**Kick-off: arc welding arm for hire fleets**

Our buyer rents welding cells to steel fabricators by the month. Each arm moves to a new site several times a year, runs under crews who don't know it, and gets driven into fixtures. We are to build a floor-mounted six-axis arc welding robot arm that carries its own torch and wire feeder. Volume is 1,500 a year, at a middle price.

**What it must do**
- Reach 2,010 mm from the base's turning axis to the wrist centre.
- Carry 12 kg at the tool flange, torch included, centred up to 70 mm ahead of the face and 50 mm off its axis, plus 9 kg on the elbow.
- Joint speeds, base to flange: 210, 210, 220, 435, 435 and 700°/s.
- Turn 180° either way at the base. A runaway into the end of that turn, loaded and at full speed, may cost small parts but no casting.
- Return to a taught point within ±0.1 mm.
- Weigh at most 320 kg with torch and feeder.
- Keep out dust and splash to IP54.
- Keep the torch lead from snagging on work or fixtures.
- On site and with hand tools, let a fitter change the parts of wrist and torch that wear soonest.

**What it must fit**
- Cell floor plates: four M16 on a 335 mm square, and two 10 mm pin holes at (130, 175) and (−130, −175) mm from its centre.
- Tools: 62 h6 spigot, eight M4 on a 56 mm circle, one 4 mm dowel.
- Torch lead 22 mm in diameter, for a 350 A torch.
- The fleet's cabinets: 200 V servo drives, with cables ending in two size 16B connectors.

We are robot builders with a general machine shop. Tooling must pay for itself within a year's output, and our heavier plate is stocked in 3/16 and 1/4 inch only.

# The design

**What the shoulder has to hold**

I start with the arm stretched out level, because that sizes everything below it. My mass estimates, with distances from the shoulder axis, are: lower arm 49 kg at 0.32 m, elbow and its 9 kg load 38 kg at 0.84 m, forearm 15 kg at 1.5 m, wrist 6 kg at 1.9 m, payload 12 kg at 2.03 m. Times 9.81, that is about 1,040 N m. The same sum about the elbow gives about 355 N m.

The reach splits into 150 mm forward from the base axis to the shoulder, 760 mm of lower arm, and a forearm 1,082 mm long on a line 200 mm above the elbow axis: 150 + 760 + √(1082² + 200²) = 2,010 mm.

I could put the elbow motor at the shoulder and drive the elbow through a push rod. The motor weighs 6.2 kg, so that saves 6.2 × 9.81 × 0.76 = 46 N m, under 5% of the shoulder's load. It costs a second link and two more joints, on the flank where the harness wants to climb. The motor goes in the elbow.

The lower arm could be a fork astride the forearm, but that needs two more bearings kept in line. I use one arm on the robot's right, bolted to the output of a reducer at each end, with the motors pointing left. The price is twist, since the forearm's weight hangs beside the arm. A closed hollow section takes that well: 71 kg at 0.16 m is about 110 N m, under 1 MPa in 8 mm walls.

**Drives for the three big joints**

These get cycloidal reducers with built-in angular contact bearings, so the reducer is also the joint.

- Shoulder: 11.5 N m × 145 = 1,670 N m before losses. The reducer's 1,225 N m governs, against 1,040 needed.
- Elbow: 4 N m × 126 = 504 N m, and 400 after losses, against 355. This is the tightest of the three.
- Base: a hollow reducer of 35.75:1 behind a 24 to 92 tooth gear pair, 137:1 in all, so that the motor stands beside the axis and the cables pass through a 56 mm tube.

The shoulder's ten M12 bolts stand on a 124 mm circle. At 43 kN each and a friction of 0.15 they hold 4.0 kN m, against a peak of 3.06.

**Getting the torch lead through**

A lead slung outside the forearm catches on fixtures, so it runs along the forearm's axis, between the prongs of a fork and out through the flange. The path is a guide tube of 28 mm bore, a 34 mm tunnel and a 50 mm flange bore, for a 22 mm lead.

That decides the wrist drives, because no motor can sit on the axis. The roll motor lies beside it and drives a hollow strain wave reducer by belt: 56/35 × 50 = 80:1. Its crossed roller bearing allows 580 N m of tilt; the forearm, wrist and payload put about 230 N m on it.

The last two motors could stay behind the elbow and drive through nested tubes, but those would fill the bore. At 0.75 kg each they may as well ride in the forearm, crosswise above the tunnel, with a belt down each prong. Bend has an 80:1 flat strain wave reducer rated at 24 N m. The payload needs 12 × 9.81 × 0.1772 = 20.9, and the wrist itself adds about 1.8. Flange rotation goes through a belt, a bevel pair and a spur pair round the bore: 50/15 × 30/15 × 74/14 = 35:1, rated 13 N m against 5.9.

At the speeds asked, the motors turn between about 4,100 and 5,800 rpm, within their 6,000.

Gears at the flange mean play. An eccentric sleeve sets the spur pair to 0.04 mm, which is 3.7 minutes of arc at 37 mm radius; the bevels bring it to about 5. The contact tip's end stands 63 mm off the axis, so it can move 0.09 mm. A third strain wave reducer would have less play, but would have to fit round the 50 mm bore.

**The end of the base turn**

A fixed stop can't give 180° both ways. The head's dog is 32 mm wide at about 214 mm radius, and against a 20 mm nose it would stop some 7° short on either side. So the stop floats: the dog pushes a steel block 38 mm along a slot in the base, and contact comes 3° past the range. An aluminium cup on either end of the block meets the slot's end, folds, and is then replaced.

By the masses above, the loaded arm brings about 1,150 J, stretched out at full speed. The head adds about 20 J, the gears 140 and the motor's rotor 140, which makes 1,450 J. The motor may also keep driving while the cup folds, at 2,450 N m if its driver holds it to the reducer's peak. A 50 mm cup should fold at about 38 kN over 33 mm: it would take 1,250 J, against 1,450 + 380. At 90 mm it folds over 61 mm and takes 2,320 J, against 1,450 + 2,450 × 0.061 / 0.214 = 2,150 J. The base widens toward its rear, which leaves about 27 mm of iron behind the slot's ends. Even if it were held at its foot alone, that iron would see about 135 MPa at 38 kN, some 60% of its strength. The first fold pushes harder: the cup's 216 mm² yield at about 276 MPa, which is 60 kN, and the iron would then see about 213 MPa, some 95%.

The dog meets the block over only about 16 × 8 mm, so its face sees some 300 MPa even when it bears flat, 470 at the first fold, and may be dented. It is cast in one with the head, so that a bad dent costs a casting.

**How the pieces are made**

At 1,500 a year, dies for castings this size don't pay back, so the structure is sand cast, mostly with 1.5° of draft and 2.5 mm of machining stock. The base is grey iron; head and lower arm are ductile iron, since in the same section aluminium would bend over twice as far. From the elbow outward it is A356, because weight there loads every joint behind it. Faces that must agree are cut together: both pads of the lower arm in one set-up, and the fork's two bores likewise.

Round pieces are turned, pulleys included. Motor plates are laser cut from 3/16 and 1/4 inch plate, with slots for belt tension. Where a spigot already centres a big reducer, the clocking pin is a diamond pin, so that spigot and pin can't fight. I buy the motors, reducers, bearings, bevel gears, feeder and torch body.

**Cables, assembly, service**

The harness lies once round a plastic liner in the base before it rises, which spreads the twist over more than a metre. Two conduits climb the lower arm to a hood behind the elbow. The wrist's four leads are coiled round the guide tube in the forearm.

The base reducer is bolted under the head, and the head goes onto the base. Shoulder drive and lower arm follow, then the elbow, built on the bench with its roll drive. The wrist's leads are then coiled round the guide tube, the forearm slides over them, and the fork follows with its finished wrist. Hood, feeder and torch go on last.

On site, seven screws open a side cover and two free a motor plate to slacken a wrist belt. The torch neck comes off with one union nut. The roll belt is harder: hood and roll tube must come out, so that is a workshop job.

**Check against the brief**

- Reach: met, 2,010 mm.
- Payload: met at rest, by torque, at every joint but bend; elbow is the closest, 355 of 400 N m. Bend isn't shown: 22.7 of 24 N m leaves 1.3 to flex the torch lead, which is to be tested. If the lead takes more, bend needs a stronger reducer.
- Speeds: met by motor speed. Cycle times are to be tested.
- Base turn: met, ±180°.
- Runaway: missed, since it may dent the dog and so cost the head. Before release, the dog must become a replaceable steel piece. How the head's rim holds it, and how it meets the block without jamming, has to be worked out, and the model doesn't have it yet. The cups may not be long enough if the motor keeps driving: 2,320 J against 2,150 leaves under a tenth, on an estimated force. At its driver's 44 A the motor could even push 11.5 × 44/19 × 137 = 3,650 N m before losses, so that current must be capped. The cups are to be tested too, since a cup three times as long as it is wide could bow before it folds, and its first fold pushes harder than the rest, which may bring the iron behind the slot's ends close to its strength. The cup needs a groove that starts the fold at less force.
- ±0.1 mm: to be tested. Flange play is the main risk. The elbow's strut should let the flange sag about 0.35 mm under payload, but by the same amount each time.
- Mass: met. The specification says 266 kg; my piece-by-piece estimate is 279.
- IP54: to be tested. The elbow hood is only a guard over sealed plugs and drains at its foot.
- Snagging: met along the forearm, where the lead is enclosed. Between the prongs it bows in the open, which is to be tested. Behind the elbow the welding cable still hangs in a free loop, and a guide must be designed to hold it.
- Wear parts on site: met for both wrist belts and the torch's neck, nozzle and contact tip, though the flange drive's belt must be pressed about 1 mm aside to get a key into one plate screw. Whether the lead's end fittings pass the 28 mm guide tube has to be settled.
- Floor, tool, lead and cabinet fits: met, by four M16 on 335 mm and two 10 mm pins; a 62 h6 spigot, eight M4 on 56 mm and a 4 mm dowel; 28 mm of bore; 200 V motors and two 16B sockets.
- Moves and knocks: to be tested. A shock sensor in the torch opens the stop circuit; the shipping bracket must still be designed.
- Price and tooling payback: not costed. Patterns and core boxes have to be quoted first.

Two limits go in the manual. The torch lead narrows the last three joints' ranges. And the shoulder's rear buffer touches only 0.7° past its range, because the arm would otherwise reach the harness guard.

design.py (build123d, millimetres) builds the pieces and their assembly, and ends with product, the parts list, where each made piece names the folder of its shop programs. Its other words: bodies: what moves as one, the first standing still; joins: how the copies of a body hold; joints: a tree, each at 0 in the pose drawn; stops: copies that meet at the end of a range; couples: gears, screws, belts and cables; followers: pushed along until they touch; cables: drawn only; order: each copy with the way it comes from, and how far; show: about six seconds of the product at work; stands: false if it is held, hung or bolted down; mounted: what a wall, door or bench holds; pushed: stays until it is moved on; part_of: the larger machine; carries: the load of its use; yearly: how many are made in a year; spec: the ratings, loads, sizes and flows of such a product; drives: what moves each axis; tools: tool points with their payload; unit: two parts of one bought reducer or screw. Part 1 of 5:

FILE: design.py
"""Six-axis arc welding robot with a hollow wrist: 2010 mm reach, 12 kg payload."""

import math
from bisect import bisect
from collections import namedtuple
from functools import cache
from itertools import accumulate

from build123d import *


# ---------------------------------------------------------------- axes
SHOULDER_X, SHOULDER_Z = 150, 505  # L axis, from the S axis and the floor
ARM = 760  # L to U
RISE = 200  # U to the R line
REACH = 1082  # along R to B
HAND = 100  # B to the flange face
POSE = dict(S=24, L=-37.5, U=1, R=-4, B=-99, T=0)
RANGE = dict(S=(-180, 180), L=(-105, 155), U=(-86, 160), R=(-200, 200), B=(-150, 150), T=(-455, 455))

# Each link has a frame on its axis; at home they all lie like the floor's, the arm reaching along +x.
BASE = Rot(0, 0, -POSE["S"])
HEAD = BASE * Rot(0, 0, POSE["S"])
LOWER = HEAD * Pos(SHOULDER_X, 0, SHOULDER_Z) * Rot(0, POSE["L"], 0)
ELBOW = LOWER * Pos(0, 0, ARM) * Rot(0, -POSE["U"], 0)
FORE = ELBOW * Pos(0, 0, RISE) * Rot(POSE["R"], 0, 0)
WRIST = FORE * Pos(REACH, 0, 0) * Rot(0, -POSE["B"], 0)
TOOL = WRIST * Pos(HAND, 0, 0) * Rot(POSE["T"], 0, 0)

# ---------------------------------------------------------------- shop sizes
STOCK = 2.5  # machining stock on castings
DRAFT = 1.5
PLAY = 0.04  # taken off a spigot
WIDE_PLAY = 0.12  # off a large spigot in a milled bore
TIGHT = 0.01  # interference of a pin, a k5 journal or a large bearing
SNUG = 0.006  # interference of a small bearing in its N6 seat
SLIP = 0.02  # play over a dowel, and of a bearing's ring that is set in retaining compound
LAND = 0.2  # width of a diamond pin's two lands, in diameters
OVERRUN = 3  # degrees from the end of a range to its stop
PLATE, THICK_PLATE = 4.76, 6.35  # 3/16 and 1/4 inch
CORD, CORD_GROOVE = 2.5, (2, 3.3)  # O-rings; their groove's depth and width: 20% squeeze, 74% fill
OVERSIZE = 1.6  # of a rubber plug in a cored hole
Thread = namedtuple("Thread", "pitch core clear head key sink")  # ISO 4762 head and key, counterbore
METRIC = {3: Thread(0.5, 2.5, 3.4, 5.5, 2.5, 6.5), 4: Thread(0.7, 3.3, 4.5, 7, 3, 8), 5: Thread(0.8, 4.2, 5.5, 8.5, 4, 10), 6: Thread(1, 5, 6.6, 10, 5, 11),
          8: Thread(1.25, 6.8, 9, 13, 6, 15), 10: Thread(1.5, 8.5, 11, 16, 8, 18), 12: Thread(1.75, 10.2, 13.5, 18, 10, 20), 16: Thread(2, 14, 18, 24, 14, 32)}
BUTTON = {3: (5.7, 1.65, 2), 4: (7.6, 2.2, 2.5), 5: (9.5, 2.75, 3), 6: (10.5, 3.3, 4)}  # ISO 7380: head, height, key
POINT = 0.3  # length of a 118 degree drill point, in diameters
KEYS = {3: (1.8, 1.4), 5: (3, 2.3), 6: (3.5, 2.8)}  # DIN 6885 square keys: the groove's depth in shaft and hub
FOAM, FOAM_RECESS = 3, 2  # gaskets, squeezed by a third


# ---------------------------------------------------------------- ways of drawing
def up(z, x=0, y=0):
    return Plane((x, y, z), (1, 0, 0), (0, 0, 1))


def down(z, x=0, y=0):
    return Plane((x, y, z), (1, 0, 0), (0, 0, -1))


def right(y, x=0, z=0):
    """Faces the robot's right (-y); its own x and y are the link's x and z."""
    return Plane((x, y, z), (1, 0, 0), (0, -1, 0))


def left(y, x=0, z=0):
    return Plane((x, y, z), (1, 0, 0), (0, 1, 0))


def front(x, y=0, z=0):
    """Faces forward; its own x and y are the link's y and z."""
    return Plane((x, y, z), (0, 1, 0), (1, 0, 0))


def back(x, y=0, z=0):
    return Plane((x, y, z), (0, -1, 0), (-1, 0, 0))


def polar(r, angle):
    return r * math.cos(math.radians(angle)), r * math.sin(math.radians(angle))


def ring(circle, count, start=0):
    return [polar(circle / 2, start + 360 * k / count) for k in range(count)]


def corners(x, y):
    return [(x, y), (-x, y), (-x, -y), (x, -y)]


def hull(circles, inset=0):
    """A face bounded by lines that touch the circles (x, y, r) in turn, anticlockwise; a negative r is a hollow."""
    discs = [(Vector(x, y), r - inset) for x, y, r in circles]
    lines = []
    for (a, ra), (b, rb) in zip(discs, discs[1:] + discs[:1]):
        way, lean = (b - a).normalized(), (ra - rb) / (b - a).length
        out = way * lean + Vector(way.Y, -way.X) * math.sqrt(1 - lean * lean)
        lines.append((a + out * ra, b + out * rb))
    edges = []
    for (start, end), (following, _) in zip(lines, lines[1:] + lines[:1]):
        edges += [Edge.make_line(start, end), Edge.make_tangent_arc(end, end - start, following)]
    return Face(Wire(edges))


def oblong(x0, x1, y0, y1, r):
    """The circles of a rectangle with round corners."""
    return [(x1 - r, y1 - r, r), (x0 + r, y1 - r, r), (x0 + r, y0 + r, r), (x1 - r, y0 + r, r)]


def slab(circles, plane, height, inset=0, draft=0):
    """The hull of the circles, raised from a plane along its normal (against it, if the height is negative)."""
    if not draft:
        return Solid.extrude(plane * hull(circles, inset), plane.z_dir * height)
    lean = abs(height) * math.tan(math.radians(draft))
    return Solid.make_loft([(plane * hull(circles, inset)).outer_wire(), (plane.offset(height) * hull(circles, inset + lean)).outer_wire()], ruled=True)


def polygon(points):
    return Face(Wire.make_polygon(points))


def upright(points):
    """A section (r, z) to revolve about Z."""
    return polygon([(r, 0, z) for r, z in points])


def spun(points, plane=Plane.XY):
    return Solid.revolve(upright(points), 360, Axis.Z).moved(plane.location)


def rod(d, plane, start, end, draft=0):
    r = d / 2
    return spun([(0, start), (r, start), (r - abs(end - start) * math.tan(math.radians(draft)), end), (0, end)], plane)


def block(x0, x1, y0, y1, z0, z1):
    return Solid.make_box(x1 - x0, y1 - y0, z1 - z0, Plane((x0, y0, z0)))


def broken(points, size, turn=1):
    """A section with a chamfer at each square corner that turns that way (1: left), away from the axis."""
    out = []
    for a, b, c in zip(points[-1:] + points[:-1], points, points[1:] + points[:1]):
        u, v = Vector(b) - Vector(a), Vector(c) - Vector(b)
        if b[0] > 0 and abs(u.dot(v)) < 1e-6 and u.cross(v).Z * turn > 0 and min(u.length, v.length) >= 2.5 * size:
            out += [tuple(Vector(b) - u.normalized() * size)[:2], tuple(Vector(b) + v.normalized() * size)[:2]]
        else:
            out.append(b)
    return out


class Turned(namedtuple("Turned", "outside inside edge", defaults=((), 0.5))):
    """A round piece along Z. outside, inside: steps (diameter, from, to), in rising order; edge: its chamfers."""

    def points(self):
        inside = self.inside or [(0, self.outside[0][1], self.outside[-1][2])]
        side = lambda steps: [(d / 2, z) for d, *ends in steps for z in ends]
        return broken(side(self.outside) + side(inside)[::-1], self.edge)

    def section(self):
        return upright(self.points())


class Seat(namedtuple("Seat", "plane face steps edge", defaults=(0.5,))):
    """A machined face of that diameter in a casting, with bores (diameter, depth) stepping down from it."""

    def cut(self):
        points = [(0, STOCK + 1), (self.face / 2, STOCK + 1), (self.face / 2, 0)]
        for d, depth in self.steps:
            points += [(d / 2, points[-1][1]), (d / 2, -depth)]
        return spun(broken(points + [(0, points[-1][1])], self.edge), self.plane)

    def cored(self, beyond=STOCK + 1):
        """The same bores as cast. The last one opens into the room behind it."""
        points = [(0, beyond)]
        for k, (d, depth) in enumerate(self.steps, 1):
            points += [(d / 2 - STOCK, points[-1][1]), (d / 2 - STOCK, -depth + STOCK * (k < len(self.steps)))]
        return spun(points + [(0, points[-1][1])], self.plane)


class LeadIn(namedtuple("LeadIn", "plane bore length angle")):
    """A cone in the mouth of a bore, which eases an O-ring in."""

    def mouth(self):
        return self.bore + 2 * self.length * math.tan(math.radians(self.angle))

    def cut(self):
        return spun([(0, 0), (self.mouth() / 2, 0), (self.bore / 2, -self.length), (0, -self.length)], self.plane)


class Drilled(namedtuple("Drilled", "at way d depth tap thread flat ream", defaults=(0, 0, False, False))):
    """A hole from a point along a way. depth: of its full diameter; tap, thread: size and depth; flat: a counterbore."""

    def cut(self):
        r, mouth = self.d / 2, [(self.tap / 2, 0), (self.tap / 2, self.thread), (self.d / 2, self.thread)] if self.tap else [(self.d / 2, 0)]
        floor = [(r, self.depth), (0, self.depth + (0 if self.flat else POINT * self.d))]
        wall = mouth[:2] + [(0, self.thread)] if self.tap and self.thread >= self.depth else mouth + floor
        return spun([(0, 0), *wall], Plane(self.at, z_dir=self.way))

    def plane(self):
        """Where a screw stands in its mouth."""
        return Plane(self.at, z_dir=-self.way).location

    def within(self, place):
        """The same hole in the coordinates of a piece that stands at that place."""
        plane = Plane(place.inverse() * Plane(self.at, z_dir=self.way).location)
        return self._replace(at=plane.origin, way=plane.z_dir)


def tapped(plane, spots, d, thread, through=False):
    """Tapped holes into the metal behind a plane."""
    depth = thread + (0 if through else 3 * METRIC[d].pitch)
    return [Drilled(plane.from_local_coords(s), -plane.z_dir, METRIC[d].core, depth, d, thread) for s in spots]


def drilled(plane, spots, d, depth, **how):
    return [Drilled(plane.from_local_coords(s), -plane.z_dir, d, depth, **how) for s in spots]


class Screws(namedtuple("Screws", "link joint spots d length grip sunk kind", defaults=(0, "ISO4762"))):
    """A pattern of screws on a joint face, whose normal points to their heads. grip: what they clamp; sunk: their counterbore."""

    def places(self):
        return [self.link * self.joint.location * Pos(x, y, self.grip) for x, y in self.spots]

    def clear(self):
        mouth = self.joint.offset(self.grip + self.sunk)
        sinks = drilled(mouth, self.spots, METRIC[self.d].sink, self.sunk, flat=True) if self.sunk else []
        return sinks + drilled(self.joint.offset(self.grip), self.spots, METRIC[self.d].clear, self.grip + 0.5)

    def tapped(self, through=0):
        return tapped(self.joint, self.spots, self.d, through or math.ceil(self.length - self.grip + 1.5 * METRIC[self.d].pitch), bool(through))


class Dowel(namedtuple("Dowel", "link joint spot d length diamond", defaults=(False,))):
    """A pin that clocks a joint: half of it is pressed into the piece behind the joint face, and the piece ahead slips over the rest.
    diamond: that rest is relieved toward the spigot and away from it, and bears on two lands only."""

    def place(self):
        x, y = self.spot
        return self.link * self.joint.location * Pos(x, y, -self.length / 2) * Rot(0, 0, self.diamond * math.degrees(math.atan2(y, x)))

    def behind(self):
        return drilled(self.joint, [self.spot], self.d - TIGHT, self.length / 2 + 1, ream=True)

    def ahead(self, through=0):
        return [Drilled(self.joint.from_local_coords(self.spot), self.joint.z_dir, self.d + SLIP, through or self.length / 2 + 1, ream=True)]


def zero_hole(plane, d=6, depth=8):
    """Each axis has one in either link. At home the two line up, and take the gauge by which its encoder is zeroed."""
    return drilled(plane, [(0, 0)], d, depth, ream=True)


def cuts(features):
    return [f.cut() for f in features]


def within(place, holes):
    return [h.within(place) for h in holes]


def section(x, y0, y1, z0, z1, n, mid, slope, side):
    """The outline across X at x: y0 to y1 wide at height mid, z0 to z1 high. n: 2 an ellipse, 3 full, 6 nearly square; (above, below) if they differ. Both halves lean in from mid by slope, the draft."""
    y, half, edges = (y0 + y1) / 2, (y1 - y0) / 2, []
    for high, power in zip((z1 - mid, z0 - mid), n if isinstance(n, tuple) else (n, n)):
        if abs(high) < 1e-6:
            edges.append(Edge.make_line((x, y1, mid), (x, y0, mid)))
            continue
        lean = min(slope * abs(high), 0.6 * half)
        turns = [k * math.pi / 400 for k in range(401)]
        rise = [abs(math.sin(t)) ** (2 / power) if 0 < k < 400 else 0 for k, t in enumerate(turns)]
        fine = [Vector(x, y + (half - lean * r) * math.copysign(abs(math.cos(t)) ** (2 / power), math.cos(t)), mid + high * r) for t, r in zip(turns, rise)]
        run = [0, *accumulate((b - a).length for a, b in zip(fine, fine[1:]))]
        spots = [(bisect(run, s := run[-1] * k / 12) - 1, s) for k in range(1, 12)]
        points = [fine[0], *(fine[i] + (fine[i + 1] - fine[i]) * ((s - run[i]) / (run[i + 1] - run[i])) for i, s in spots), fine[-1]]
        ways = [Vector(0, -lean, way * high).normalized() * (run[-1] / 12) for way in (1, -1)]
        edges.append(Edge.make_spline(points, ways, parameters=list(range(13)), scale=False))
    return Wire([edges[side < 0], Edge.make_line((x, y0, mid), (x, y1, mid))] if side else edges)


def rounded(s, depth, how):
    """Rows that close the end s over depth: a "dome", a barrel about "y" or "z" (which narrows at its tip, for draft), or "flat" with an edge of that radius."""
    x, y0, y1, z0, z1, n, mid = s
    y, out = (y0 + y1) / 2, []
    for f in (0.12, 0.2, 0.3, 0.4, 0.5, 0.6, 0.7, 0.8, 0.87, 0.93, 0.97, 0.99, 1):
        fy, fz = {"dome": (f, f), "y": (1, f), "z": (f, 1 - (1 - f) ** 4 * 1.3), "flat": (1, 1)}[how]
        edge = abs(depth) * (1 - f) * (how == "flat")
        out.append((x + depth * (1 - math.sqrt(1 - f * f)), y + (y0 - y) * fy + edge, y + (y1 - y) * fy - edge, mid + (z0 - mid) * fz + edge, mid + (z1 - mid) * fz - edge, n, mid))
    return out


def even(rows):
    """Rows at even steps, on curves that pass through the given ones and never overshoot them: a loft through uneven sections bulges."""
    flat = [(*r[:5], *(r[5] if isinstance(r[5], tuple) else (r[5], r[5])), r[6]) for r in rows]
    steps = [math.hypot(b[0] - a[0], max(abs(v - u) for u, v in zip(a[1:5], b[1:5]))) for a, b in zip(flat, flat[1:])]
    rates = [[(v - u) / h for u, v in zip(a, b)] for a, b, h in zip(flat, flat[1:], steps)]
    slopes = [rates[0], *([2 * p * q / (p + q) if p * q > 0 else 0 for p, q in zip(a, b)] for a, b in zip(rates, rates[1:])), rates[-1]]
    out, count = [], min(max(round(sum(steps) / 15), 20), 40)
    for i in range(count):
        s, k = i * sum(steps) / (count - 1), 0
        while k < len(steps) - 1 and s > steps[k]:
            s, k = s - steps[k], k + 1
        t, h = s / steps[k], steps[k]
        r = [(1 + 2 * t) * (1 - t) ** 2 * a + t * (1 - t) ** 2 * h * p + t * t * (3 - 2 * t) * b + t * t * (t - 1) * h * q for a, b, p, q in zip(flat[k], flat[k + 1], slopes[k], slopes[k + 1])]
        out.append((*r[:5], (r[5], r[6]), r[7]))
    return out


def laid(rows, wall, start, end, past):
    rows = [(*r[:5], r[5] if len(r) > 5 else 2.5, r[6] if len(r) > 6 else (r[3] + r[4]) / 2) for r in rows]
    if wall:
        slope = lambda k, i: (rows[min(k + 1, len(rows) - 1)][i] - rows[max(k - 1, 0)][i]) / (rows[min(k + 1, len(rows) - 1)][0] - rows[max(k - 1, 0)][0])
        rows = [(r[0], *(r[i] + wall * math.hypot(1, slope(k, i)) * (1 if i % 2 else -1) for i in range(1, 5)), *r[5:]) for k, r in enumerate(rows)]
    for way, how in ((1, start), (-1, end)):
        first, rest = (rows[0], rows[1:]) if way > 0 else (rows[-1], rows[-2::-1])
        first = (first[0] + way * (wall if how else -past * bool(wall)), *first[1:])
        rows = ((rounded(first, way * max(how[0] - wall, 1), how[1]) if how else [first]) + rest)[::way]
    return even(rows)


def body(rows, wall=0.0, start=None, end=None, side=0, past=1.0, draft=1.5, at=Plane.XY):
    """A smooth solid along X through rows (x, y0, y1, z0, z1, n, mid); n and mid may be left off; mid = z0 (a flat bottom) is for solid bodies with square or dome ends only.
    start, end: (depth, "dome", "y", "z" or "flat") closes that end inside the first or last x, round or with an edge radius, and the next row lies further in than depth; None cuts it square and leaves it open.
    With wall: the room inside, which runs past an open end. side: 1 or -1 gives only what lies above or below mid; a room then reaches 1 past it, so that a half shell is the one less the other. at: where X, Y and Z lie."""
    rows = [(*r[:6], r[6] - side * bool(wall)) for r in laid(rows, wall, start, end, past)]
    near = [(rows[max(k - 1, 0)], rows[min(k + 1, len(rows) - 1)]) for k in range(len(rows))]
    steep = [min(math.hypot(1, max(abs(b[1] - a[1]), abs(b[2] - a[2])) / (b[0] - a[0])), 4) for a, b in near]
    return Solid.make_loft([at * section(*r, math.tan(math.radians(draft)) * s, side) for r, s in zip(rows, steep)])


ALONG_X = Plane.XZ  # rows (x, bottom, top, left, right), parted at y = 0
ALONG_Z = Plane((0, 0, 0), (0, 0, 1), (0, 1, 0))  # rows (z, rear, front, right, left)

# ---------------------------------------------------------------- bought units
# Servomotors: the flange face is z = 0 and the shaft points to +z. shaft: diameter, length; socket: angle of the plugs; geared: it stands on a grease chamber.
Motor = namedtuple("Motor", "name frame flange spigot proud circle screw length cap shaft key socket grams geared", defaults=(False,))
MAIN_MOTOR = Motor("AC servo motor 130 frame 200 V 2.4 kW 11.5 Nm, to 6000 rpm, 24 V brake, absolute encoder, shaft seal", 130, 14, 110, 5, 145, 8, 172, 104, (22, 45), 6, 180, 10500, True)
U_MOTOR = Motor("AC servo motor 110 frame 200 V 1.2 kW 4 Nm, to 6000 rpm, 24 V brake, absolute encoder, shaft seal", 110, 12, 95, 4, 130, 8, 162, 84, (19, 35), 6, 90, 6200, True)
R_MOTOR = Motor("AC servo motor 60 frame 200 V 400 W 1.27 Nm, to 6000 rpm, 24 V brake, absolute encoder, IP67", 60, 6, 50, 3, 70, 5, 146, 56, (14, 36), 5, 270, 1700)
WRIST_MOTOR = Motor("AC servo motor 40 frame 200 V 150 W 0.48 Nm, to 6000 rpm, 24 V brake, absolute encoder", 40, 5, 30, 2.5, 46, 3, 120, 38, (8, 17), 3, 270, 750)

# Cycloidal reducers: the case's mounting face is z = 0, the motor stands at -z and the carrier's face at z = height. ring: bore of the O-ring in that face.
# pin, out_pin: the dowels of case and carrier (spot, diameter, length).
Cycloid = namedtuple("Cycloid", "name flange thick spigot deep height carrier bore circle screw count out_spots out_screw ring pin out_pin grams")
S_GEAR = Cycloid("hollow cycloidal reducer 980 Nm 35.75:1", 250, 24, 199, 16, 60, 170, 92, 230, 10, 12, ring(132, 9, 20), 12, 100, ((115, 0), 8, 20), ((66, 0), 10, 24), 19500)
L_GEAR = Cycloid("cycloidal reducer 1225 Nm 145:1", 221, 24, 186, 20, 55, 160, 40, 204, 10, 12, [polar(62, a + b) for a in (20, 200) for b in (-48, -24, 0, 24, 48)], 12, 95,
                 ((102, 0), 8, 20), (polar(62, 110), 10, 24), 13900)
U_GEAR = Cycloid("cycloidal reducer 412 Nm 126:1", 159, 20, 133, 16, 48, 114, 36, 146, 6, 16, ring(84, 8, 22.5), 10, 60, ((73, 0), 6, 16), ((42, 0), 6, 16), 6300)
INPUT_NOSE = 22  # an input gear's length beyond the motor's shaft
S_RATIO, L_RATIO, U_RATIO, R_RATIO, B_RATIO = 35.75, 145, 126, 50, 80
R_GEAR = "sealed large-bore strain wave reducer size 32 50:1, heavy duty, with crossed roller bearing of 111 pitch, 65 kN static, 580 Nm tilting"
B_GEAR = "sealed flat strain wave reducer size 20 80:1 with crossed roller bearing"

BEARINGS = {"686": (6, 13, 5), "688": (8, 16, 5), "6000": (10, 26, 8), "6810": (50, 65, 7), "6815": (75, 95, 10), "RA7008": (70, 86, 8)}


def make_round(shape, holes=()):
    with BuildPart() as part:
        revolve(shape.section(), Axis.Z)
        if holes:
            add(cuts(holes), mode=Mode.SUBTRACT)
    return part.part


def make_ring(bore, outside, start, end, edge=0.3):
    return make_round(Turned([(outside, start, end)], [(bore, start, end)], edge))


def make_o_ring(bore, cord=CORD):
    with BuildPart() as o_ring:
        Torus((bore + cord) / 2, cord / 2)
    return o_ring.part


def face_groove(bore, z):
    """For an O-ring of that bore, in a face that looks up."""
    deep, wide = CORD_GROOVE
    return make_ring(bore - 1, bore - 1 + 2 * wide, z - deep, z + 1, 0)


def make_bearing(name, outer):
    bore, outside, width = BEARINGS[name]
    race = bore + (0.48 if name.startswith("RA") else 0.32) * (outside - bore)
    return make_ring(race + 0.4, outside, 0, width, 0.2) if outer else make_ring(bore, race, 0, width, 0.2)


@cache
def make_screw(d, length, kind="ISO4762"):
    tip = min(0.12 * d, 0.6)
    shank = [(0, -length), (d / 2 - tip, -length), (d / 2, tip - length), (d / 2, 0)]
    if kind == "ISO4026":
        head, top, key = [], 0, d / 2
    elif kind == "ISO7380":
        across, top, key = BUTTON[d]
        head = [(across / 2, 0), (across / 2, 0.15 * top), (0.42 * across, 0.55 * top), (0.25 * across, top)]
    else:
        across, top, key = METRIC[d].head, d, METRIC[d].key
        head = [(across / 2, 0), (across / 2, 0.9 * d), (across / 2 - 0.09 * d, d)]
    with BuildPart() as screw:
        revolve(upright([*shank, *head, (0, top)]), Axis.Z)
        with BuildSketch(up(top)):
            RegularPolygon(key / 2, 6, major_radius=False)
        extrude(amount=-0.5 * (top or d), mode=Mode.SUBTRACT)
    return screw.part


def motor_stations(m):
    """Along the motor: the front bearing's seat, the winding's two ends, the rear bearing's seat, the frame's end."""
    return [-round(m.length * f, 1) for f in (0.08, 0.12, 0.52, 0.6, 0.79)]


def motor_plugs(m):
    """Power and encoder plugs: how far along they stand, how far out they reach, and their width."""
    high = max(6, round(0.17 * m.frame))
    return [(-round(0.68 * m.length), m.frame / 2 + high, round(0.26 * m.frame)), (-round(0.89 * m.length), m.cap / 2 + high, round(0.2 * m.frame))]


def motor_ring(m):
    return m.spigot + 3


def make_motor_frame(m):
    seat, _, wound, rear, end = motor_stations(m)
    shaft, race, room = m.shaft[0], 0.46 * m.frame, 0.84 * m.frame
    with BuildPart() as frame:
        with BuildSketch():
            Rectangle(m.frame, m.frame)
            Circle(m.circle / 2 + 0.65 * METRIC[m.screw].head, mode=Mode.INTERSECT)
            with PolarLocations(m.circle / 2, 4, 45):
                Circle(METRIC[m.screw].clear / 2, mode=Mode.SUBTRACT)
        extrude(amount=-m.flange)
        with BuildSketch(up(-m.flange)):
            Rectangle(m.frame - 1, m.frame - 1)
            across = m.circle - METRIC[m.screw].head - 1.5
            Rectangle(across, across, rotation=45, mode=Mode.INTERSECT)
            if m.geared:  # cooling grooves
                for side in range(8):
                    with Locations(Rot(0, 0, 45 * side) * Pos(m.frame / 2 + 1)), GridLocations(1, m.frame / 8, 1, 3):
                        Circle(4, mode=Mode.SUBTRACT)
        extrude(amount=end + m.flange)
        revolve(Turned([(m.cap, -m.length, end)], edge=0.04 * m.cap).section(), Axis.Z)
        if m.geared:
            add(face_groove(motor_ring(m), 0), mode=Mode.SUBTRACT)
        add(rod(m.spigot - PLAY, Plane.XY, 0, m.proud))
        for along, out, wide in motor_plugs(m):
            add(block(0.3 * m.frame, out, -wide / 2, wide / 2, along - wide / 2, along + wide / 2).rotate(Axis.Z, m.socket))
        hollow = [(0.8 * m.cap, 3 - m.length, end - 2), (shaft + 1, end - 2, end + 3), (room, end + 3, rear - 2), (shaft + 3, rear - 2, rear), (race, rear, wound - 3), (room, wound - 3, seat),
                  (race, seat, -2), (shaft + 1, -2, m.proud)]
        revolve(Turned(hollow, edge=0).section(), Axis.Z, mode=Mode.SUBTRACT)
    return frame.part


def make_motor_stator(m):
    _, start, end, *_ = motor_stations(m)
    return make_ring(0.48 * m.frame, 0.84 * m.frame, end, start, 0.03 * m.frame)


def make_motor_bearings(m, rear):
    seat, _, wound, rear_seat, _ = motor_stations(m)
    return make_ring(m.shaft[0] + 0.06, 0.46 * m.frame, *((rear_seat, wound - 3) if rear else (seat, -2)))


def make_motor_brake(m):
    *_, rear, end = motor_stations(m)
    return make_ring(0.5 * m.frame + 1, 0.84 * m.frame, end + 3, rear - 3, 1)


def make_motor_encoder(m):
    return make_ring(m.shaft[0] + 1, 0.7 * m.cap, 7 - m.length, motor_stations(m)[-1] - 2, 1)


def make_motor_rotor(m):
    seat, start, end, rear, tail = motor_stations(m)
    d, length = m.shaft
    steps = [(d, 9 - m.length, tail + 6), (0.5 * m.frame, tail + 6, rear - 6), (d, rear - 6, end - 2.9), (d + 3, end - 2.9, end), (0.46 * m.frame, end, start), (d + 3, start, seat - 0.1), (d, seat - 0.1, length)]
    with BuildPart() as rotor:
        revolve(Turned(steps).section(), Axis.Z)
        add(block(0, key_top(d, m.key), -m.key / 2, m.key / 2, max(length - 24, 2 * m.proud), length - 1))
        if m.geared:  # the centre thread
            add(cuts(tapped(up(length), [(0, 0)], 6, 16)), mode=Mode.SUBTRACT)
    return rotor.part


def cycloid_races(g):
    """Bore and outside of the two angular contact bearings, and where each begins and ends."""
    return g.carrier - 12, g.spigot - 14, (4 - g.deep, 16 - g.deep), (g.height - 28, g.height - 16)


def case_ring(g):
    """Bore and place of the O-ring on a case's spigot."""
    return g.spigot - 2 * CORD_GROOVE[0], -g.deep / 2


def case_spots(g):
    return ring(g.circle, g.count, 180 / g.count)


def make_cycloid_case(g):
    bore, outside, first, second = cycloid_races(g)
    end, (floor, z), half = g.height - 7, case_ring(g), CORD_GROOVE[1] / 2
    shape = Turned([(g.spigot - PLAY, -g.deep, z - half), (floor, z - half, z + half), (g.spigot - PLAY, z + half, 0), (g.flange, 0, g.thick), (g.spigot, g.thick, end)],
                   [(outside, -g.deep, first[1]), (outside - 10, first[1], second[0]), (outside, second[0], second[1]), (g.carrier + 14, second[1], end)])
    return make_round(shape, drilled(up(g.thick), case_spots(g), METRIC[g.screw].clear, g.thick) + Dowel(None, up(0), *g.pin).ahead(g.thick))


def make_cycloid_carrier(g):
    """Output flange and hold flange, with the two cycloid discs between them."""
    bore, outside, first, second = cycloid_races(g)
    middle, disc = (first[1] + second[0]) / 2, outside - 11
    shape = Turned([(bore + 8, 1 - g.deep, first[0] - 0.05), (bore - 0.06, first[0] - 0.05, first[1] + 1), (disc, first[1] + 1, middle - 0.5), (bore - 20, middle - 0.5, middle + 0.5),
                    (disc, middle + 0.5, second[0] - 1), (bore - 0.06, second[0] - 1, second[1] + 0.05), (g.carrier - PLAY, second[1] + 0.05, g.height)], [(g.bore, 1 - g.deep, g.height)])
    with BuildPart() as carrier:
        add(make_round(shape, tapped(up(g.height), g.out_spots, g.out_screw, 2 * g.out_screw) + Dowel(None, up(g.height), *g.out_pin).behind()))
        add(face_groove(g.ring, g.height), mode=Mode.SUBTRACT)
    return carrier.part


def make_cycloid_bearing(g):
    bore, outside, *_ = cycloid_races(g)
    return make_ring(bore, outside, 0, 12, 1)


def make_lip_seal(shaft, seat, width):
    """DIN 3760 form A, its open side toward -z; drawn free, so that lip and rim press."""
    k = min((seat - shaft) / 14, 1)  # a slim seal has a thinner lip and rim
    a, b, heel = shaft / 2 - 0.8 * k, seat / 2 + 0.15, width - 2 * k
    with BuildPart() as seal:
        revolve(upright([(b, 0), (b, width), (a + 1.5 * k, width), (a, 1.5), (a + k, 0.5), (a + 2 * k, 1.5), (a + 3 * k, heel), (b - 2 * k, heel), (b - 2 * k, 0)]), Axis.Z)
    return seal.part


def key_top(d, key):
    return d / 2 + key - KEYS[key][0]


def keyway(d, key, start, end):
    """In a hub, on +x."""
    return block(0, d / 2 + KEYS[key][1], -key / 2, key / 2, start, end)


def make_input_gear(g, m):
    """From the motor's flange face: a keyed hub, and the pinion that turns the crankshafts."""
    d, length = m.shaft
    hub = g.bore - 2
    with BuildPart() as gear:
        revolve(Turned([(hub, 12, length + 6), (22, length + 6, length + INPUT_NOSE)], [(d, 12, length), (6.6, length, length + INPUT_NOSE)]).section(), Axis.Z)
        add(keyway(d, m.key, 12, length), mode=Mode.SUBTRACT)
    return gear.part


# ---------------------------------------------------------------- base
FOOT, FOOT_HEIGHT = 375, 22
ANCHORS = 335  # four M16 on a square
DRUM, DRUM_HEIGHT, BASE_WALL = 388, 160, 13
BOX_REAR, BOX_WIDTH, BOX_HEIGHT = -305, 396, 150
BOX = [(-78, 138, 18), (BOX_REAR + 18, BOX_WIDTH / 2 - 18, 18), (BOX_REAR + 18, 18 - BOX_WIDTH / 2, 18), (-78, -138, 18)]  # widens toward the rear, to hold the ends of the S stop's slot
S_FACE = 175  # the S reducer's mounting face under the head
DECK_TOP, DECK_UNDER = S_FACE - S_GEAR.height + 5, 94
WINDOW = oblong(-118, 118, -45, 45, 14)  # behind the connector panel
PANEL = oblong(-142, 142, -66, 66, 6)
PANEL_THICK = PLATE
PANEL_FACE = Plane(Pos(BOX_REAR, 0, -STOCK) * Rot(0, DRAFT, 0) * back(0, 0, 74).location)  # leans with the casting's draft
TUBE_BORE, TUBE_OUTSIDE = 56, 65  # guard tube through S

S_DECK_SEAT = Seat(up(DECK_TOP), 190, [(S_GEAR.carrier, 5), (TUBE_OUTSIDE, DECK_TOP - DECK_UNDER)])
S_UNDER_SEAT = Seat(down(DECK_UNDER), 166, [])
S_TUBE_LEAD = LeadIn(down(DECK_UNDER), TUBE_OUTSIDE, 3, 14)
# A steel tray with a plastic liner shuts the base from below, and the harness slides on it
TRAY_SEAT = Seat(down(0), DRUM, [(350, 6), (322, 17)])
(TRAY_RECESS, TRAY_SINK), (TRAY_OPENING, _) = TRAY_SEAT.steps
TRAY_THICK, LINER = 1.9, 1
TRAY_SCREWS = Screws(BASE, down(TRAY_SINK), ring((TRAY_RECESS + TRAY_OPENING) / 2, 6, 30), 5, 10, LINER + TRAY_THICK, 0, "ISO7380")
ANCHOR_SCREWS = Screws(BASE, up(0), corners(ANCHORS / 2, ANCHORS / 2), 16, FOOT_HEIGHT - 1, FOOT_HEIGHT - 1, 2)  # their ends in the floor plate are left off
S_CARRIER_SCREWS = Screws(BASE, down(DECK_TOP - 5), S_GEAR.out_spots, 12, 40, DECK_TOP - 5 - DECK_UNDER)
S_TUBE_SCREWS = Screws(BASE, down(DECK_UNDER), ring(82, 4, 45), 5, 16, 6)
PANEL_SCREWS = Screws(BASE, PANEL_FACE, [(x, y) for x in (-132, 0, 132) for y in (-59, 59)], 5, 12, PANEL_THICK)
S_CARRIER_DOWEL = Dowel(BASE, S_CARRIER_SCREWS.joint, *S_GEAR.out_pin, diamond=True)
LUG_THICK, EARTH_WASHER = 1.5, 0.7
EARTH_SCREW = Screws(BASE, Plane(Rot(0, 0, 160) * down(DECK_UNDER, 72).location), [(0, 0)], 6, 12, LUG_THICK + EARTH_WASHER)  # on the bare, milled face under the deck
S_INLET_AT = Plane(Rot(0, 0, 200) * down(DECK_UNDER, 41).location)  # grease goes in under the reducer and comes out over it
S_ZERO_SPOT = polar(183, 130)
DOG_CIRCLE = 436
# The S stop floats in a slot under the head's rim, so that a dog cast on the head carries it a little past 180 either way
DOG = oblong(202, 226, -16, 16, 4)
DOG_UNDER, DOG_TIP = BOX_HEIGHT + 3, DOG[0]
S_STOP_X, S_STOP_FLOOR = -215, BOX_HEIGHT - 34
S_STOP_WIDTH, S_STOP_LENGTH, S_STOP_NOSE, S_STOP_TOP, S_STOP_PLAY = 42.6, 50, 20, BOX_HEIGHT + 11, 0.2
CRUSH, CRUSH_WALL, CRUSH_LENGTH, CRUSH_FLOOR = 30, 2.5, 90, 3
CRUSH_CUP = Turned([(CRUSH, 0, CRUSH_LENGTH)])
CRUSH_SCREWS = [Screws(BASE, side(way * S_STOP_LENGTH / 2, S_STOP_X, BOX_HEIGHT - CRUSH / 2), [(0, 0)], 6, 12, CRUSH_FLOOR) for side, way in ((left, 1), (right, -1))]
S_STOP_TRAVEL = round(Vector(DOG_TIP[:2]).rotate(Axis.Z, OVERRUN).Y + DOG_TIP[2] + S_STOP_NOSE / 2)
S_SLOT_END, S_SLOT_SIDE = S_STOP_TRAVEL + S_STOP_LENGTH / 2 + CRUSH_LENGTH, S_STOP_WIDTH / 2 + S_STOP_PLAY
S_STOP_SLOT = oblong(S_STOP_X - S_SLOT_SIDE, S_STOP_X + S_SLOT_SIDE, -S_SLOT_END, S_SLOT_END, 6.5)
FOOT_PINS, FOOT_PIN = [(-130, -175), (130, 175)], (10, 28)  # locate it on the floor plate; their ends in it are left off
FOOT_BLEND = 8
FOOT_JACKS = [(172, -132), (172, 132), (-106, 176), (-106, -176)]  # M8, for levelling screws


@cache
def base_skin():
    floor, outline = up(-STOCK), oblong(-FOOT / 2, FOOT / 2, -FOOT / 2, FOOT / 2, 16)
    with BuildPart() as skin:
        add(slab(outline, floor, FOOT_HEIGHT + STOCK, draft=DRAFT))
        fillet(skin.faces().sort_by(Axis.Z)[-1].edges(), 4)
        with BuildPart(mode=Mode.PRIVATE) as box:
            add(slab(BOX, floor, BOX_HEIGHT + STOCK, draft=DRAFT))
            fillet(box.faces().sort_by(Axis.Z)[-1].edges(), 6)
            for x, y in ANCHOR_SCREWS.spots[1:3]:
                add(rod(36, up(FOOT_HEIGHT - 5, x, y), 0, BOX_HEIGHT, -DRAFT), mode=Mode.SUBTRACT)
        add(box.part)
        add(rod(DRUM, floor, 0, DRUM_HEIGHT + STOCK, DRAFT))
        with BuildPart(mode=Mode.PRIVATE) as blend:
            r = DRUM / 2 + FOOT_BLEND - 1
            add(rod(2 * r, up(FOOT_HEIGHT), -1, FOOT_BLEND))
            with Locations(up(FOOT_HEIGHT + FOOT_BLEND)):
                Torus(r, FOOT_BLEND, mode=Mode.SUBTRACT)
            add(slab(outline, up(FOOT_HEIGHT - 1), FOOT_BLEND + 2, 5, 20), mode=Mode.INTERSECT)
        add(blend.part)
        add(slab(S_STOP_SLOT, up(S_STOP_FLOOR + STOCK), BOX_HEIGHT - S_STOP_FLOOR, STOCK + 0.8, -DRAFT), mode=Mode.SUBTRACT)
        cup = DRUM / 2 - 4 - BASE_WALL
        revolve(upright([(0, DECK_TOP + STOCK), (88, DECK_TOP + STOCK), (94, DECK_TOP - 8), (cup - 10, DECK_TOP - 8), (cup - 2, DECK_TOP), (cup, DRUM_HEIGHT), (0, DRUM_HEIGHT)]), Axis.Z, mode=Mode.SUBTRACT)
    return skin.part


@cache
def base_room():
    """Under the deck."""
    wall = DRUM / 2 - 2 - BASE_WALL
    with BuildPart() as room:
        revolve(upright([(0, -20), (wall - 20, -20), (wall - 20, 14), (wall, 26), (wall, DECK_UNDER - 4), (wall - 8, DECK_UNDER + 4), (88, DECK_UNDER + 4), (80, DECK_UNDER - STOCK), (0, DECK_UNDER - STOCK)]), Axis.Z)
        for angle in (-120, -60, 0, 60, 120):  # ribs
            add(slab([(100, 104, 2), (200, 20, 2), (200, 104, 2)], right(5), 10).rotate(Axis.Z, angle), mode=Mode.SUBTRACT)
        with BuildPart(mode=Mode.PRIVATE) as box:
            add(slab(BOX, up(12), BOX_HEIGHT - 24, 16))
            add(block(BOX_REAR + 19, BOX_REAR + 199, -BOX_WIDTH / 2, BOX_WIDTH / 2, 0, BOX_HEIGHT), mode=Mode.INTERSECT)
            add([rod(DRUM - 6, up(DECK_UNDER - 6), 0, 80), *(rod(64, up(0, x, y), 0, BOX_HEIGHT) for x, y in ANCHOR_SCREWS.spots[1:3])], mode=Mode.SUBTRACT)
            add(slab(oblong(S_STOP_X - S_SLOT_SIDE - 10, -150, S_STOP_FLOOR - 9, 2 * BOX_HEIGHT, 8), right(BOX_WIDTH / 2), BOX_WIDTH), mode=Mode.SUBTRACT)  # a beam across the box holds the stop's slot
        add(box.part)
        add([slab(WINDOW, PANEL_FACE.offset(10), -30), slab(WINDOW, PANEL_FACE.offset(10), -10 - FOAM_RECESS, -7)])
        add(rod(TUBE_OUTSIDE - 2 * STOCK, up(0), DECK_UNDER - 10, DECK_TOP + 10))
    return room.part


def base_holes():
    return dict(anchor=ANCHOR_SCREWS.clear(), carrier=S_CARRIER_SCREWS.clear(), panel=PANEL_SCREWS.tapped(), tray=TRAY_SCREWS.tapped(18),
                under=S_TUBE_SCREWS.tapped() + EARTH_SCREW.tapped() + [h._replace(depth=S_CARRIER_SCREWS.grip) for h in tapped(S_INLET_AT, [(0, 0)], 6, 10)],
                top=S_CARRIER_DOWEL.ahead() + zero_hole(up(DRUM_HEIGHT, *S_ZERO_SPOT)),
                pins=drilled(down(0), [(x, -y) for x, y in FOOT_PINS], FOOT_PIN[0] - TIGHT, FOOT_HEIGHT + 1, ream=True), jacks=tapped(down(0), FOOT_JACKS, 8, FOOT_HEIGHT + 1, True))


def make_base():
    with BuildPart() as base:
        add(base_skin())
        add(base_room(), mode=Mode.SUBTRACT)
        split(bisect_by=Plane.XY)
        add(cuts([S_DECK_SEAT, S_UNDER_SEAT, S_TUBE_LEAD, TRAY_SEAT]), mode=Mode.SUBTRACT)
        add(slab(S_STOP_SLOT, up(S_STOP_FLOOR), BOX_HEIGHT - S_STOP_FLOOR + 1), mode=Mode.SUBTRACT)
        for holes in base_holes().values():
            add(cuts(holes), mode=Mode.SUBTRACT)
    return base.part


def s_stop_outline():
    return oblong(S_STOP_X - S_STOP_WIDTH / 2, S_STOP_X + S_STOP_WIDTH / 2, -S_STOP_LENGTH / 2, S_STOP_LENGTH / 2, 2)


def s_stop_threads():
    return [h for screw in CRUSH_SCREWS for h in screw.tapped()]


def make_s_stop():
    with BuildPart() as stop:
        add(slab(s_stop_outline(), up(S_STOP_FLOOR), BOX_HEIGHT - S_STOP_FLOOR))
        with BuildSketch(up(BOX_HEIGHT, S_STOP_X)):
            Rectangle(S_STOP_WIDTH, S_STOP_NOSE)
        extrude(amount=S_STOP_TOP - BOX_HEIGHT)
        add(cuts(s_stop_threads()), mode=Mode.SUBTRACT)
    return stop.part


def crush_holes():
    mouth = up(CRUSH_LENGTH)
    return drilled(mouth, [(0, 0)], CRUSH - 2 * CRUSH_WALL, CRUSH_LENGTH - CRUSH_FLOOR, flat=True) + drilled(mouth, [(0, 0)], METRIC[6].clear, CRUSH_LENGTH + 0.5)


def make_crush_cup():
    return make_round(CRUSH_CUP, crush_holes())


def base_tray():
    with BuildSketch() as tray:
        Circle(TRAY_RECESS / 2 - 0.5)
        with Locations(*TRAY_SCREWS.spots):
            Circle(METRIC[5].clear / 2, mode=Mode.SUBTRACT)
    return tray.face(), TRAY_THICK


def make_base_tray():
    return make_plate(*base_tray())


def tray_liner():
    return base_tray()[0], LINER


def make_tray_liner():
    return make_plate(*tray_liner())


# ---------------------------------------------------------------- turning head
DISC, DISC_UNDER, RIM_TOP, DISC_TOP = 460, 163, 184, 200
S_MODULE, S_WHEEL_TEETH, S_PINION_TEETH = 2, 92, 24
S_OFFSET = S_MODULE * (S_WHEEL_TEETH + S_PINION_TEETH) / 2
S_MOTOR_FACE = up(256, 0, S_OFFSET)
HUMP_TOP, CHAMBER_TOP = 250, 228  # over the S wheel
GLAND_SEAT, GLAND_FOOT, COLLAR_TOP = 74, 251, 260  # where the head grips the harness
SHOULDER, SHOULDER_RIGHT = 270, -105
ARM_FACE = -108  # where the lower arm's two pads lie
L_FACE = ARM_FACE - 5 + L_GEAR.height
L_MOTOR_FACE = left(-12, SHOULDER_X, SHOULDER_Z)
COLUMN = [(192, -104, 160, -112, 136, 4.5, 0), (215, -98, 154, -106, 130, 4.5, 0), (270, -78, 176, -102, 122, 4.5, 0), (320, -56, 203, -101, 112, 4.5, 0), (375, -28, 237, -101, 92, 5, 0),
          (440, 4, 262, -101, 54, 5, 0), (500, 28, 272, -100, 16, 5, 0)]
COLUMN_WALL = 17
SHOULDER_SLOPE = [(-34, 650), (14, 540), (112, 360)]  # (y, z) of the shoulder's open left edge
LUG = oblong(118, 196, -101, -62, 6)
LUG_TOP = 670
LEDGE, LEDGE_Z = oblong(116, 169, -104, -44, 5), (240, 268)  # squares off the column's corner over the grease outlet

S_CASE_SEAT = Seat(down(S_FACE), 262, [(S_GEAR.spigot, 29)])
S_MOTOR_PAD = oblong(-67, 67, -67, 67, 30)
S_MOTOR_SEAT = Seat(S_MOTOR_FACE, 130, [(MAIN_MOTOR.spigot, 10)])
S_BEARING_SEAT = Seat(down(CHAMBER_TOP), 112, [(BEARINGS["6815"][1] + SLIP, 10), (88, 11), (80, 19), (GLAND_SEAT, COLLAR_TOP - CHAMBER_TOP + 1)])
L_CASE_SEAT = Seat(right(SHOULDER_RIGHT, SHOULDER_X, SHOULDER_Z), 290, [(L_GEAR.flange + 5, L_FACE - SHOULDER_RIGHT), (L_GEAR.spigot, L_FACE - SHOULDER_RIGHT + L_GEAR.deep + 3)])
L_MOTOR_SEAT = Seat(L_MOTOR_FACE, 176, [(MAIN_MOTOR.spigot, 24)])
S_CASE_SCREWS = Screws(HEAD, down(S_FACE), case_spots(S_GEAR), 10, 40, S_GEAR.thick)
S_MOTOR_SCREWS = Screws(HEAD, S_MOTOR_FACE, ring(MAIN_MOTOR.circle, 4, 45), 8, 25, MAIN_MOTOR.flange)
L_CASE_SCREWS = Screws(HEAD, right(L_FACE, SHOULDER_X, SHOULDER_Z), case_spots(L_GEAR), 10, 40, L_GEAR.thick)
L_MOTOR_SCREWS = Screws(HEAD, L_MOTOR_FACE, ring(MAIN_MOTOR.circle, 4, 45), 8, 25, MAIN_MOTOR.flange)
S_CASE_DOWEL, L_CASE_DOWEL = Dowel(HEAD, S_CASE_SCREWS.joint, *S_GEAR.pin, diamond=True), Dowel(HEAD, L_CASE_SCREWS.joint, *L_GEAR.pin, diamond=True)
L_ZERO = 152  # over the L axis: through the lug into the lower arm
GUARD_TOP = 305
GUARD_SCREWS = Screws(HEAD, up(DISC_TOP), [(58, -136), (-116, -132), (-152, 98)], 6, 25, 14, GUARD_TOP - DISC_TOP - 13)
HEAD_BLOCK_SCREWS = Screws(HEAD, up(DISC_TOP), [(-176, -62), (-176, 62)], 5, 20, 10)
LUG_SCREWS = Screws(HEAD, up(LUG_TOP), [(132, -82), (182, -82)], 8, 12, 0)  # close the threads for the shipping bracket
RIM_HOLES = ring(DOG_CIRCLE, 12, 23)  # M8, for the dogs that a user may fit to narrow S
S_OUTLET = Screws(HEAD, Plane(Rot(0, 0, -32) * front(168, 0, 219).location), [(0, 0)], 10, 10, 0)  # level with the S wheel
# A buffer on a post of the lower arm meets two lugs beyond the ends of L, and another those of U
POST, BUFFER, POST_FOOT, POST_TIP = 30, 42, -106, -80
L_POST, U_POST = 200, 118  # from their axes
L_REAR_RISE = 8  # L's rear lug stands this much nearer, so that its buffer is spent before the arm reaches the harness guard
L_PLUG = Screws(HEAD, Plane(Pos(SHOULDER_X, -34, SHOULDER_Z) * Rot(0, -30, 0) * up(SHOULDER / 2).location), [(0, 0)], 10, 10, -0.5, 0, "ISO4026")  # grease inlet, behind the reducer
PAD_SCREWS = Screws(HEAD, Plane((178, -12, 246), (0, 1, 0), (1, 0, 0)), [(-14, 0), (14, 0)], 6, 20, 8)  # a bumper in the way of the folded wrist


def stop_lugs(post, ends, foot, over, rises=(0, 0)):
    """For a post that lies so far from the axis and has turned to those angles from +z: each lug's place and outline."""
    face = BUFFER / 2 + 4
    shape = lambda way, rise: [(way * (face - rise), post + over, 4), (way * (face - rise), post - 45, 4), (way * (face + foot), post - 45, 4)][::way]
    return [(Rot(0, end + way * OVERRUN, 0), shape(way, rise)) for end, way, rise in zip(ends, (-1, 1), rises)]


@cache
def head_skin():
    axis = left(0, SHOULDER_X, SHOULDER_Z)
    with BuildPart() as shoulder:
        add(body(COLUMN, at=ALONG_Z))
        for turn, outline in stop_lugs(L_POST, RANGE["L"], 44, 10, (L_REAR_RISE, 0)):
            add(Pos(SHOULDER_X, 0, SHOULDER_Z) * turn * slab(outline, right(-58), 40))
        add(slab(oblong(206, 246, 350, 386, 8), right(14), 52))  # for a user's stop that narrows L
        add(body(COLUMN, COLUMN_WALL, at=ALONG_Z), mode=Mode.SUBTRACT)
        with BuildPart(mode=Mode.PRIVATE) as drum:
            add(rod(SHOULDER, axis, SHOULDER_RIGHT - STOCK, 140))
            extrude(front(0) * polygon([*SHOULDER_SLOPE, (200, 360), (200, 650)]), amount=300, dir=(1, 0, 0), mode=Mode.SUBTRACT)
        add(drum.part)
        add(slab(LUG, up(LUG_TOP), -50))
        floor = L_MOTOR_FACE.origin.Y
        add(spun([(0, floor + STOCK), (84, floor + STOCK), (92, floor - 8), (116, floor - 8), (122, floor - 2), (122, 200), (0, 200)], axis), mode=Mode.SUBTRACT)
        add(slab([(-200, 150, 5), (79, 150, 5), (79, 700, 5), (-200, 700, 5)], right(250), 250 - floor - 6), mode=Mode.SUBTRACT)
        add(block(-200, 84, -48, 0, 150, 350), mode=Mode.SUBTRACT)
    with BuildPart() as skin:
        with BuildSketch(Plane.XZ):
            with BuildLine():
                Polyline((0, S_FACE - STOCK), (128, S_FACE - STOCK), (136, 181), (192, 181), (200, DISC_UNDER), (DISC / 2, DISC_UNDER), (DISC / 2 - 1, RIM_TOP), (210, RIM_TOP + 1), (205, DISC_TOP),
                         (120, DISC_TOP), (114, HUMP_TOP - 2), (48, HUMP_TOP - 2), (46, COLLAR_TOP), (0, COLLAR_TOP), close=True)
            make_face()
            fillet([v for v in vertices() if v.X > 100 and v.Y >= RIM_TOP], 5)
        revolve(axis=Axis.Z)
        add(slab(S_MOTOR_PAD, S_MOTOR_FACE.offset(STOCK), -64, draft=-DRAFT))
        add(slab(DOG, up(DISC_UNDER), DOG_UNDER - DISC_UNDER, draft=DRAFT))
        add(shoulder.part)
        add(slab(oblong(-12, 12, -26, 12, 11), S_OUTLET.joint, -62))
        with BuildPart(mode=Mode.PRIVATE) as ledge:
            add(slab(LEDGE, up(LEDGE_Z[0]), LEDGE_Z[1] - LEDGE_Z[0]))
            fillet(ledge.edges().filter_by(Plane.XY), 3)
            add(body(COLUMN, COLUMN_WALL / 2, at=ALONG_Z), mode=Mode.SUBTRACT)
        add(ledge.part)
        add(rod(30, up(DISC_TOP, 112, -122), -2, 12, 8))  # for a user's bracket
        add(slab(oblong(-28, 28, -17, 17, 6), PAD_SCREWS.joint, -18))
    return skin.part


@cache
def head_room():
    """The two grease chambers."""
    with BuildPart() as room:
        add(S_CASE_SEAT.cored(14))
        add(spun([(0, 200), (S_GEAR.spigot / 2 - STOCK, 200), (S_GEAR.spigot / 2 - STOCK, CHAMBER_TOP - 3), (92, CHAMBER_TOP), (54, CHAMBER_TOP), (51, CHAMBER_TOP - STOCK), (0, CHAMBER_TOP - STOCK)]))
        add(S_BEARING_SEAT.cored())
        add(rod(MAIN_MOTOR.spigot - 2 * STOCK, S_MOTOR_FACE, -52.5, 14))
    return room.part, L_CASE_SEAT.cored(14) + L_MOTOR_SEAT.cored(14)

def head_holes():
    port = lambda plug, depth: [h._replace(depth=depth) for h in plug.tapped()]
    return dict(s_case=S_CASE_SCREWS.tapped(), s_motor=S_MOTOR_SCREWS.tapped(), l_case=L_CASE_SCREWS.tapped(), l_motor=L_MOTOR_SCREWS.tapped(), guard=GUARD_SCREWS.tapped(20),
                block=HEAD_BLOCK_SCREWS.tapped(), lug=LUG_SCREWS.tapped(), rim=tapped(down(DISC_UNDER), RIM_HOLES, 8, 26, True), pad=PAD_SCREWS.tapped(), gland=GLAND_SCREWS.tapped(),
                grease=port(S_OUTLET, 74) + port(L_PLUG, 52), dowels=S_CASE_DOWEL.behind() + L_CASE_DOWEL.behind(), bracket=tapped(up(DISC_TOP + 12, 112, -122), [(0, 0)], 8, 14),
                zero=zero_hole(up(DISC_TOP, *S_ZERO_SPOT), depth=22) + zero_hole(right(LUG[2][1] - LUG[2][2], SHOULDER_X, SHOULDER_Z + L_ZERO), depth=40))


HEAD_SEATS = [S_CASE_SEAT, S_MOTOR_SEAT, S_BEARING_SEAT, L_CASE_SEAT, L_MOTOR_SEAT]


def make_head():
    with BuildPart() as head:
        add(head_skin())
        add(head_room(), mode=Mode.SUBTRACT)
        add(slab(S_MOTOR_PAD, S_MOTOR_FACE, STOCK + 1, -1), mode=Mode.SUBTRACT)
        for seat in HEAD_SEATS:
            add(seat.cut(), mode=Mode.SUBTRACT)
        for holes in head_holes().values():
            add(cuts(holes), mode=Mode.SUBTRACT)
    return head.part


# The guard over the harness wraps the head from its right side round to the rear.
GUARD = [(-118, -196, 40), (54, -206, 30), (62, -60, 30), (-150, 100, 36), (-118, -25, 120)]
GUARD_GAP = [(-48, -88, 30), (300, -100, 16), (300, 300, 16), (-92, 300, 16)]  # for the column and the S motor
GUARD_WALL = 5
# Between its clips the welding cable lies taut on the guard, well forward, where the lower arm stays clear of it at L's rear stop
CLIPS, CLIP_REACH, CLIP_Z = [(-140, 52, 205), (-82, -204, -62)], 18, GUARD_TOP + 11.5  # hold the welding cable: x, y and its heading
CLIP_PLACES = [Pos(x, y, GUARD_TOP) * Rot(0, 0, heading) for x, y, heading in CLIPS]
CLIP_SCREWS = Screws(HEAD, up(GUARD_TOP), [tuple((at * Pos(0, CLIP_REACH)).position)[:2] for at in CLIP_PLACES], 5, 12, 1.5)
SPARE_SCREW = Screws(HEAD, up(GUARD_TOP), [(-208, -64)], 8, 12, 0)  # closes the thread for a user's cable bracket
CONDUIT_MOUTH = oblong(-8, 72, -222, -188, 16)
CONDUIT_WAY = oblong(-8, 22, -210, -80, 4)  # open toward the column, so that the guard goes on over the laid harness


def guard_skin():
    with BuildPart() as skin:
        add(slab(GUARD, up(DISC_TOP), GUARD_TOP - DISC_TOP, draft=2))
        fillet(skin.faces().sort_by(Axis.Z)[-1].edges(), 16)
        add(slab(GUARD_GAP, up(DISC_TOP), 120, draft=-2), mode=Mode.SUBTRACT)
    return skin.part


def guard_room():
    with BuildPart() as room:
        add(slab(GUARD, up(DISC_TOP), GUARD_TOP - DISC_TOP - GUARD_WALL, GUARD_WALL, 2))
        fillet(room.faces().sort_by(Axis.Z)[-1].edges(), 16 - GUARD_WALL)
        for x, y in GUARD_SCREWS.spots:
            add(rod(17, up(DISC_TOP, x, y), 0, GUARD_TOP - DISC_TOP, -1), mode=Mode.SUBTRACT)
        for x, y in CLIP_SCREWS.spots + SPARE_SCREW.spots:
            add(rod(17, up(GUARD_TOP, x, y), 0, -14, 5), mode=Mode.SUBTRACT)
        add([slab(outline, up(GUARD_TOP + 1), -20) for outline in (CONDUIT_MOUTH, CONDUIT_WAY)])
    return room.part


def guard_threads():
    return CLIP_SCREWS.tapped(15) + SPARE_SCREW.tapped(15)


def make_harness_guard():
    with BuildPart() as guard:
        add(guard_skin())
        add(guard_room(), mode=Mode.SUBTRACT)
        add(cuts(GUARD_SCREWS.clear() + guard_threads()), mode=Mode.SUBTRACT)
    return guard.part


# ---------------------------------------------------------------- lower arm
L_BOSS, U_BOSS = 260, 166
ARM_OUTLINE = [(0, 0, L_BOSS / 2), (648, 390, -600), (649, 505, -600), (0, ARM, U_BOSS / 2), (-690, 292, -600)]
ARM_INNER, ARM_PARTING, ARM_WALL = -116, -140, 8
L_OUTER, WAIST_OUTER, U_OUTER = -185, -204, -165
# Seen from the front, in (y, z): the outer face swells between the two bosses.
ARM_SWELL = [(-90, -200, 10), (-90, 900, 10), (U_OUTER + 10, 900, 10), (U_OUTER - 150, 696, -150), (WAIST_OUTER + 250, 518, 250), (WAIST_OUTER + 400, 235, 400), (L_OUTER - 300, 50, -300), (L_OUTER + 10, -200, 10)]
ARM_WINDOWS = [(-12, 272), (-14, 400), (-14, 540)]  # the core's supports, on the inner side
ARM_WINDOW, ARM_POCKETS = 64, (84, 52)
L_PAD_SEAT = Seat(left(ARM_FACE), 252, [(L_GEAR.carrier, 5)])
U_PAD_SEAT = Seat(left(ARM_FACE, 0, ARM), 158, [(U_GEAR.carrier, 5)])
L_CARRIER_SCREWS = Screws(LOWER, right(ARM_FACE - 5), L_GEAR.out_spots, 12, 80, 59, 20)
U_CARRIER_SCREWS = Screws(LOWER, right(ARM_FACE - 5, 0, ARM), U_GEAR.out_spots, 10, 50, 36, 14)
L_CARRIER_DOWEL, U_CARRIER_DOWEL = Dowel(LOWER, L_CARRIER_SCREWS.joint, *L_GEAR.out_pin, diamond=True), Dowel(LOWER, U_CARRIER_SCREWS.joint, *U_GEAR.out_pin, diamond=True)
POSTS = [left(POST_FOOT, 0, z) for z in (L_POST, ARM - U_POST)]
SCOOP, SCOOP_FLOOR = [(2, 160, 46), (-46, 90, 6), (54, 90, 6)], Plane(Pos(0, L_OUTER + 7, 160) * Rot(-5, 0, 0) * Pos(0, 0, -160) * right(0).location)  # over the shoulder's bolts
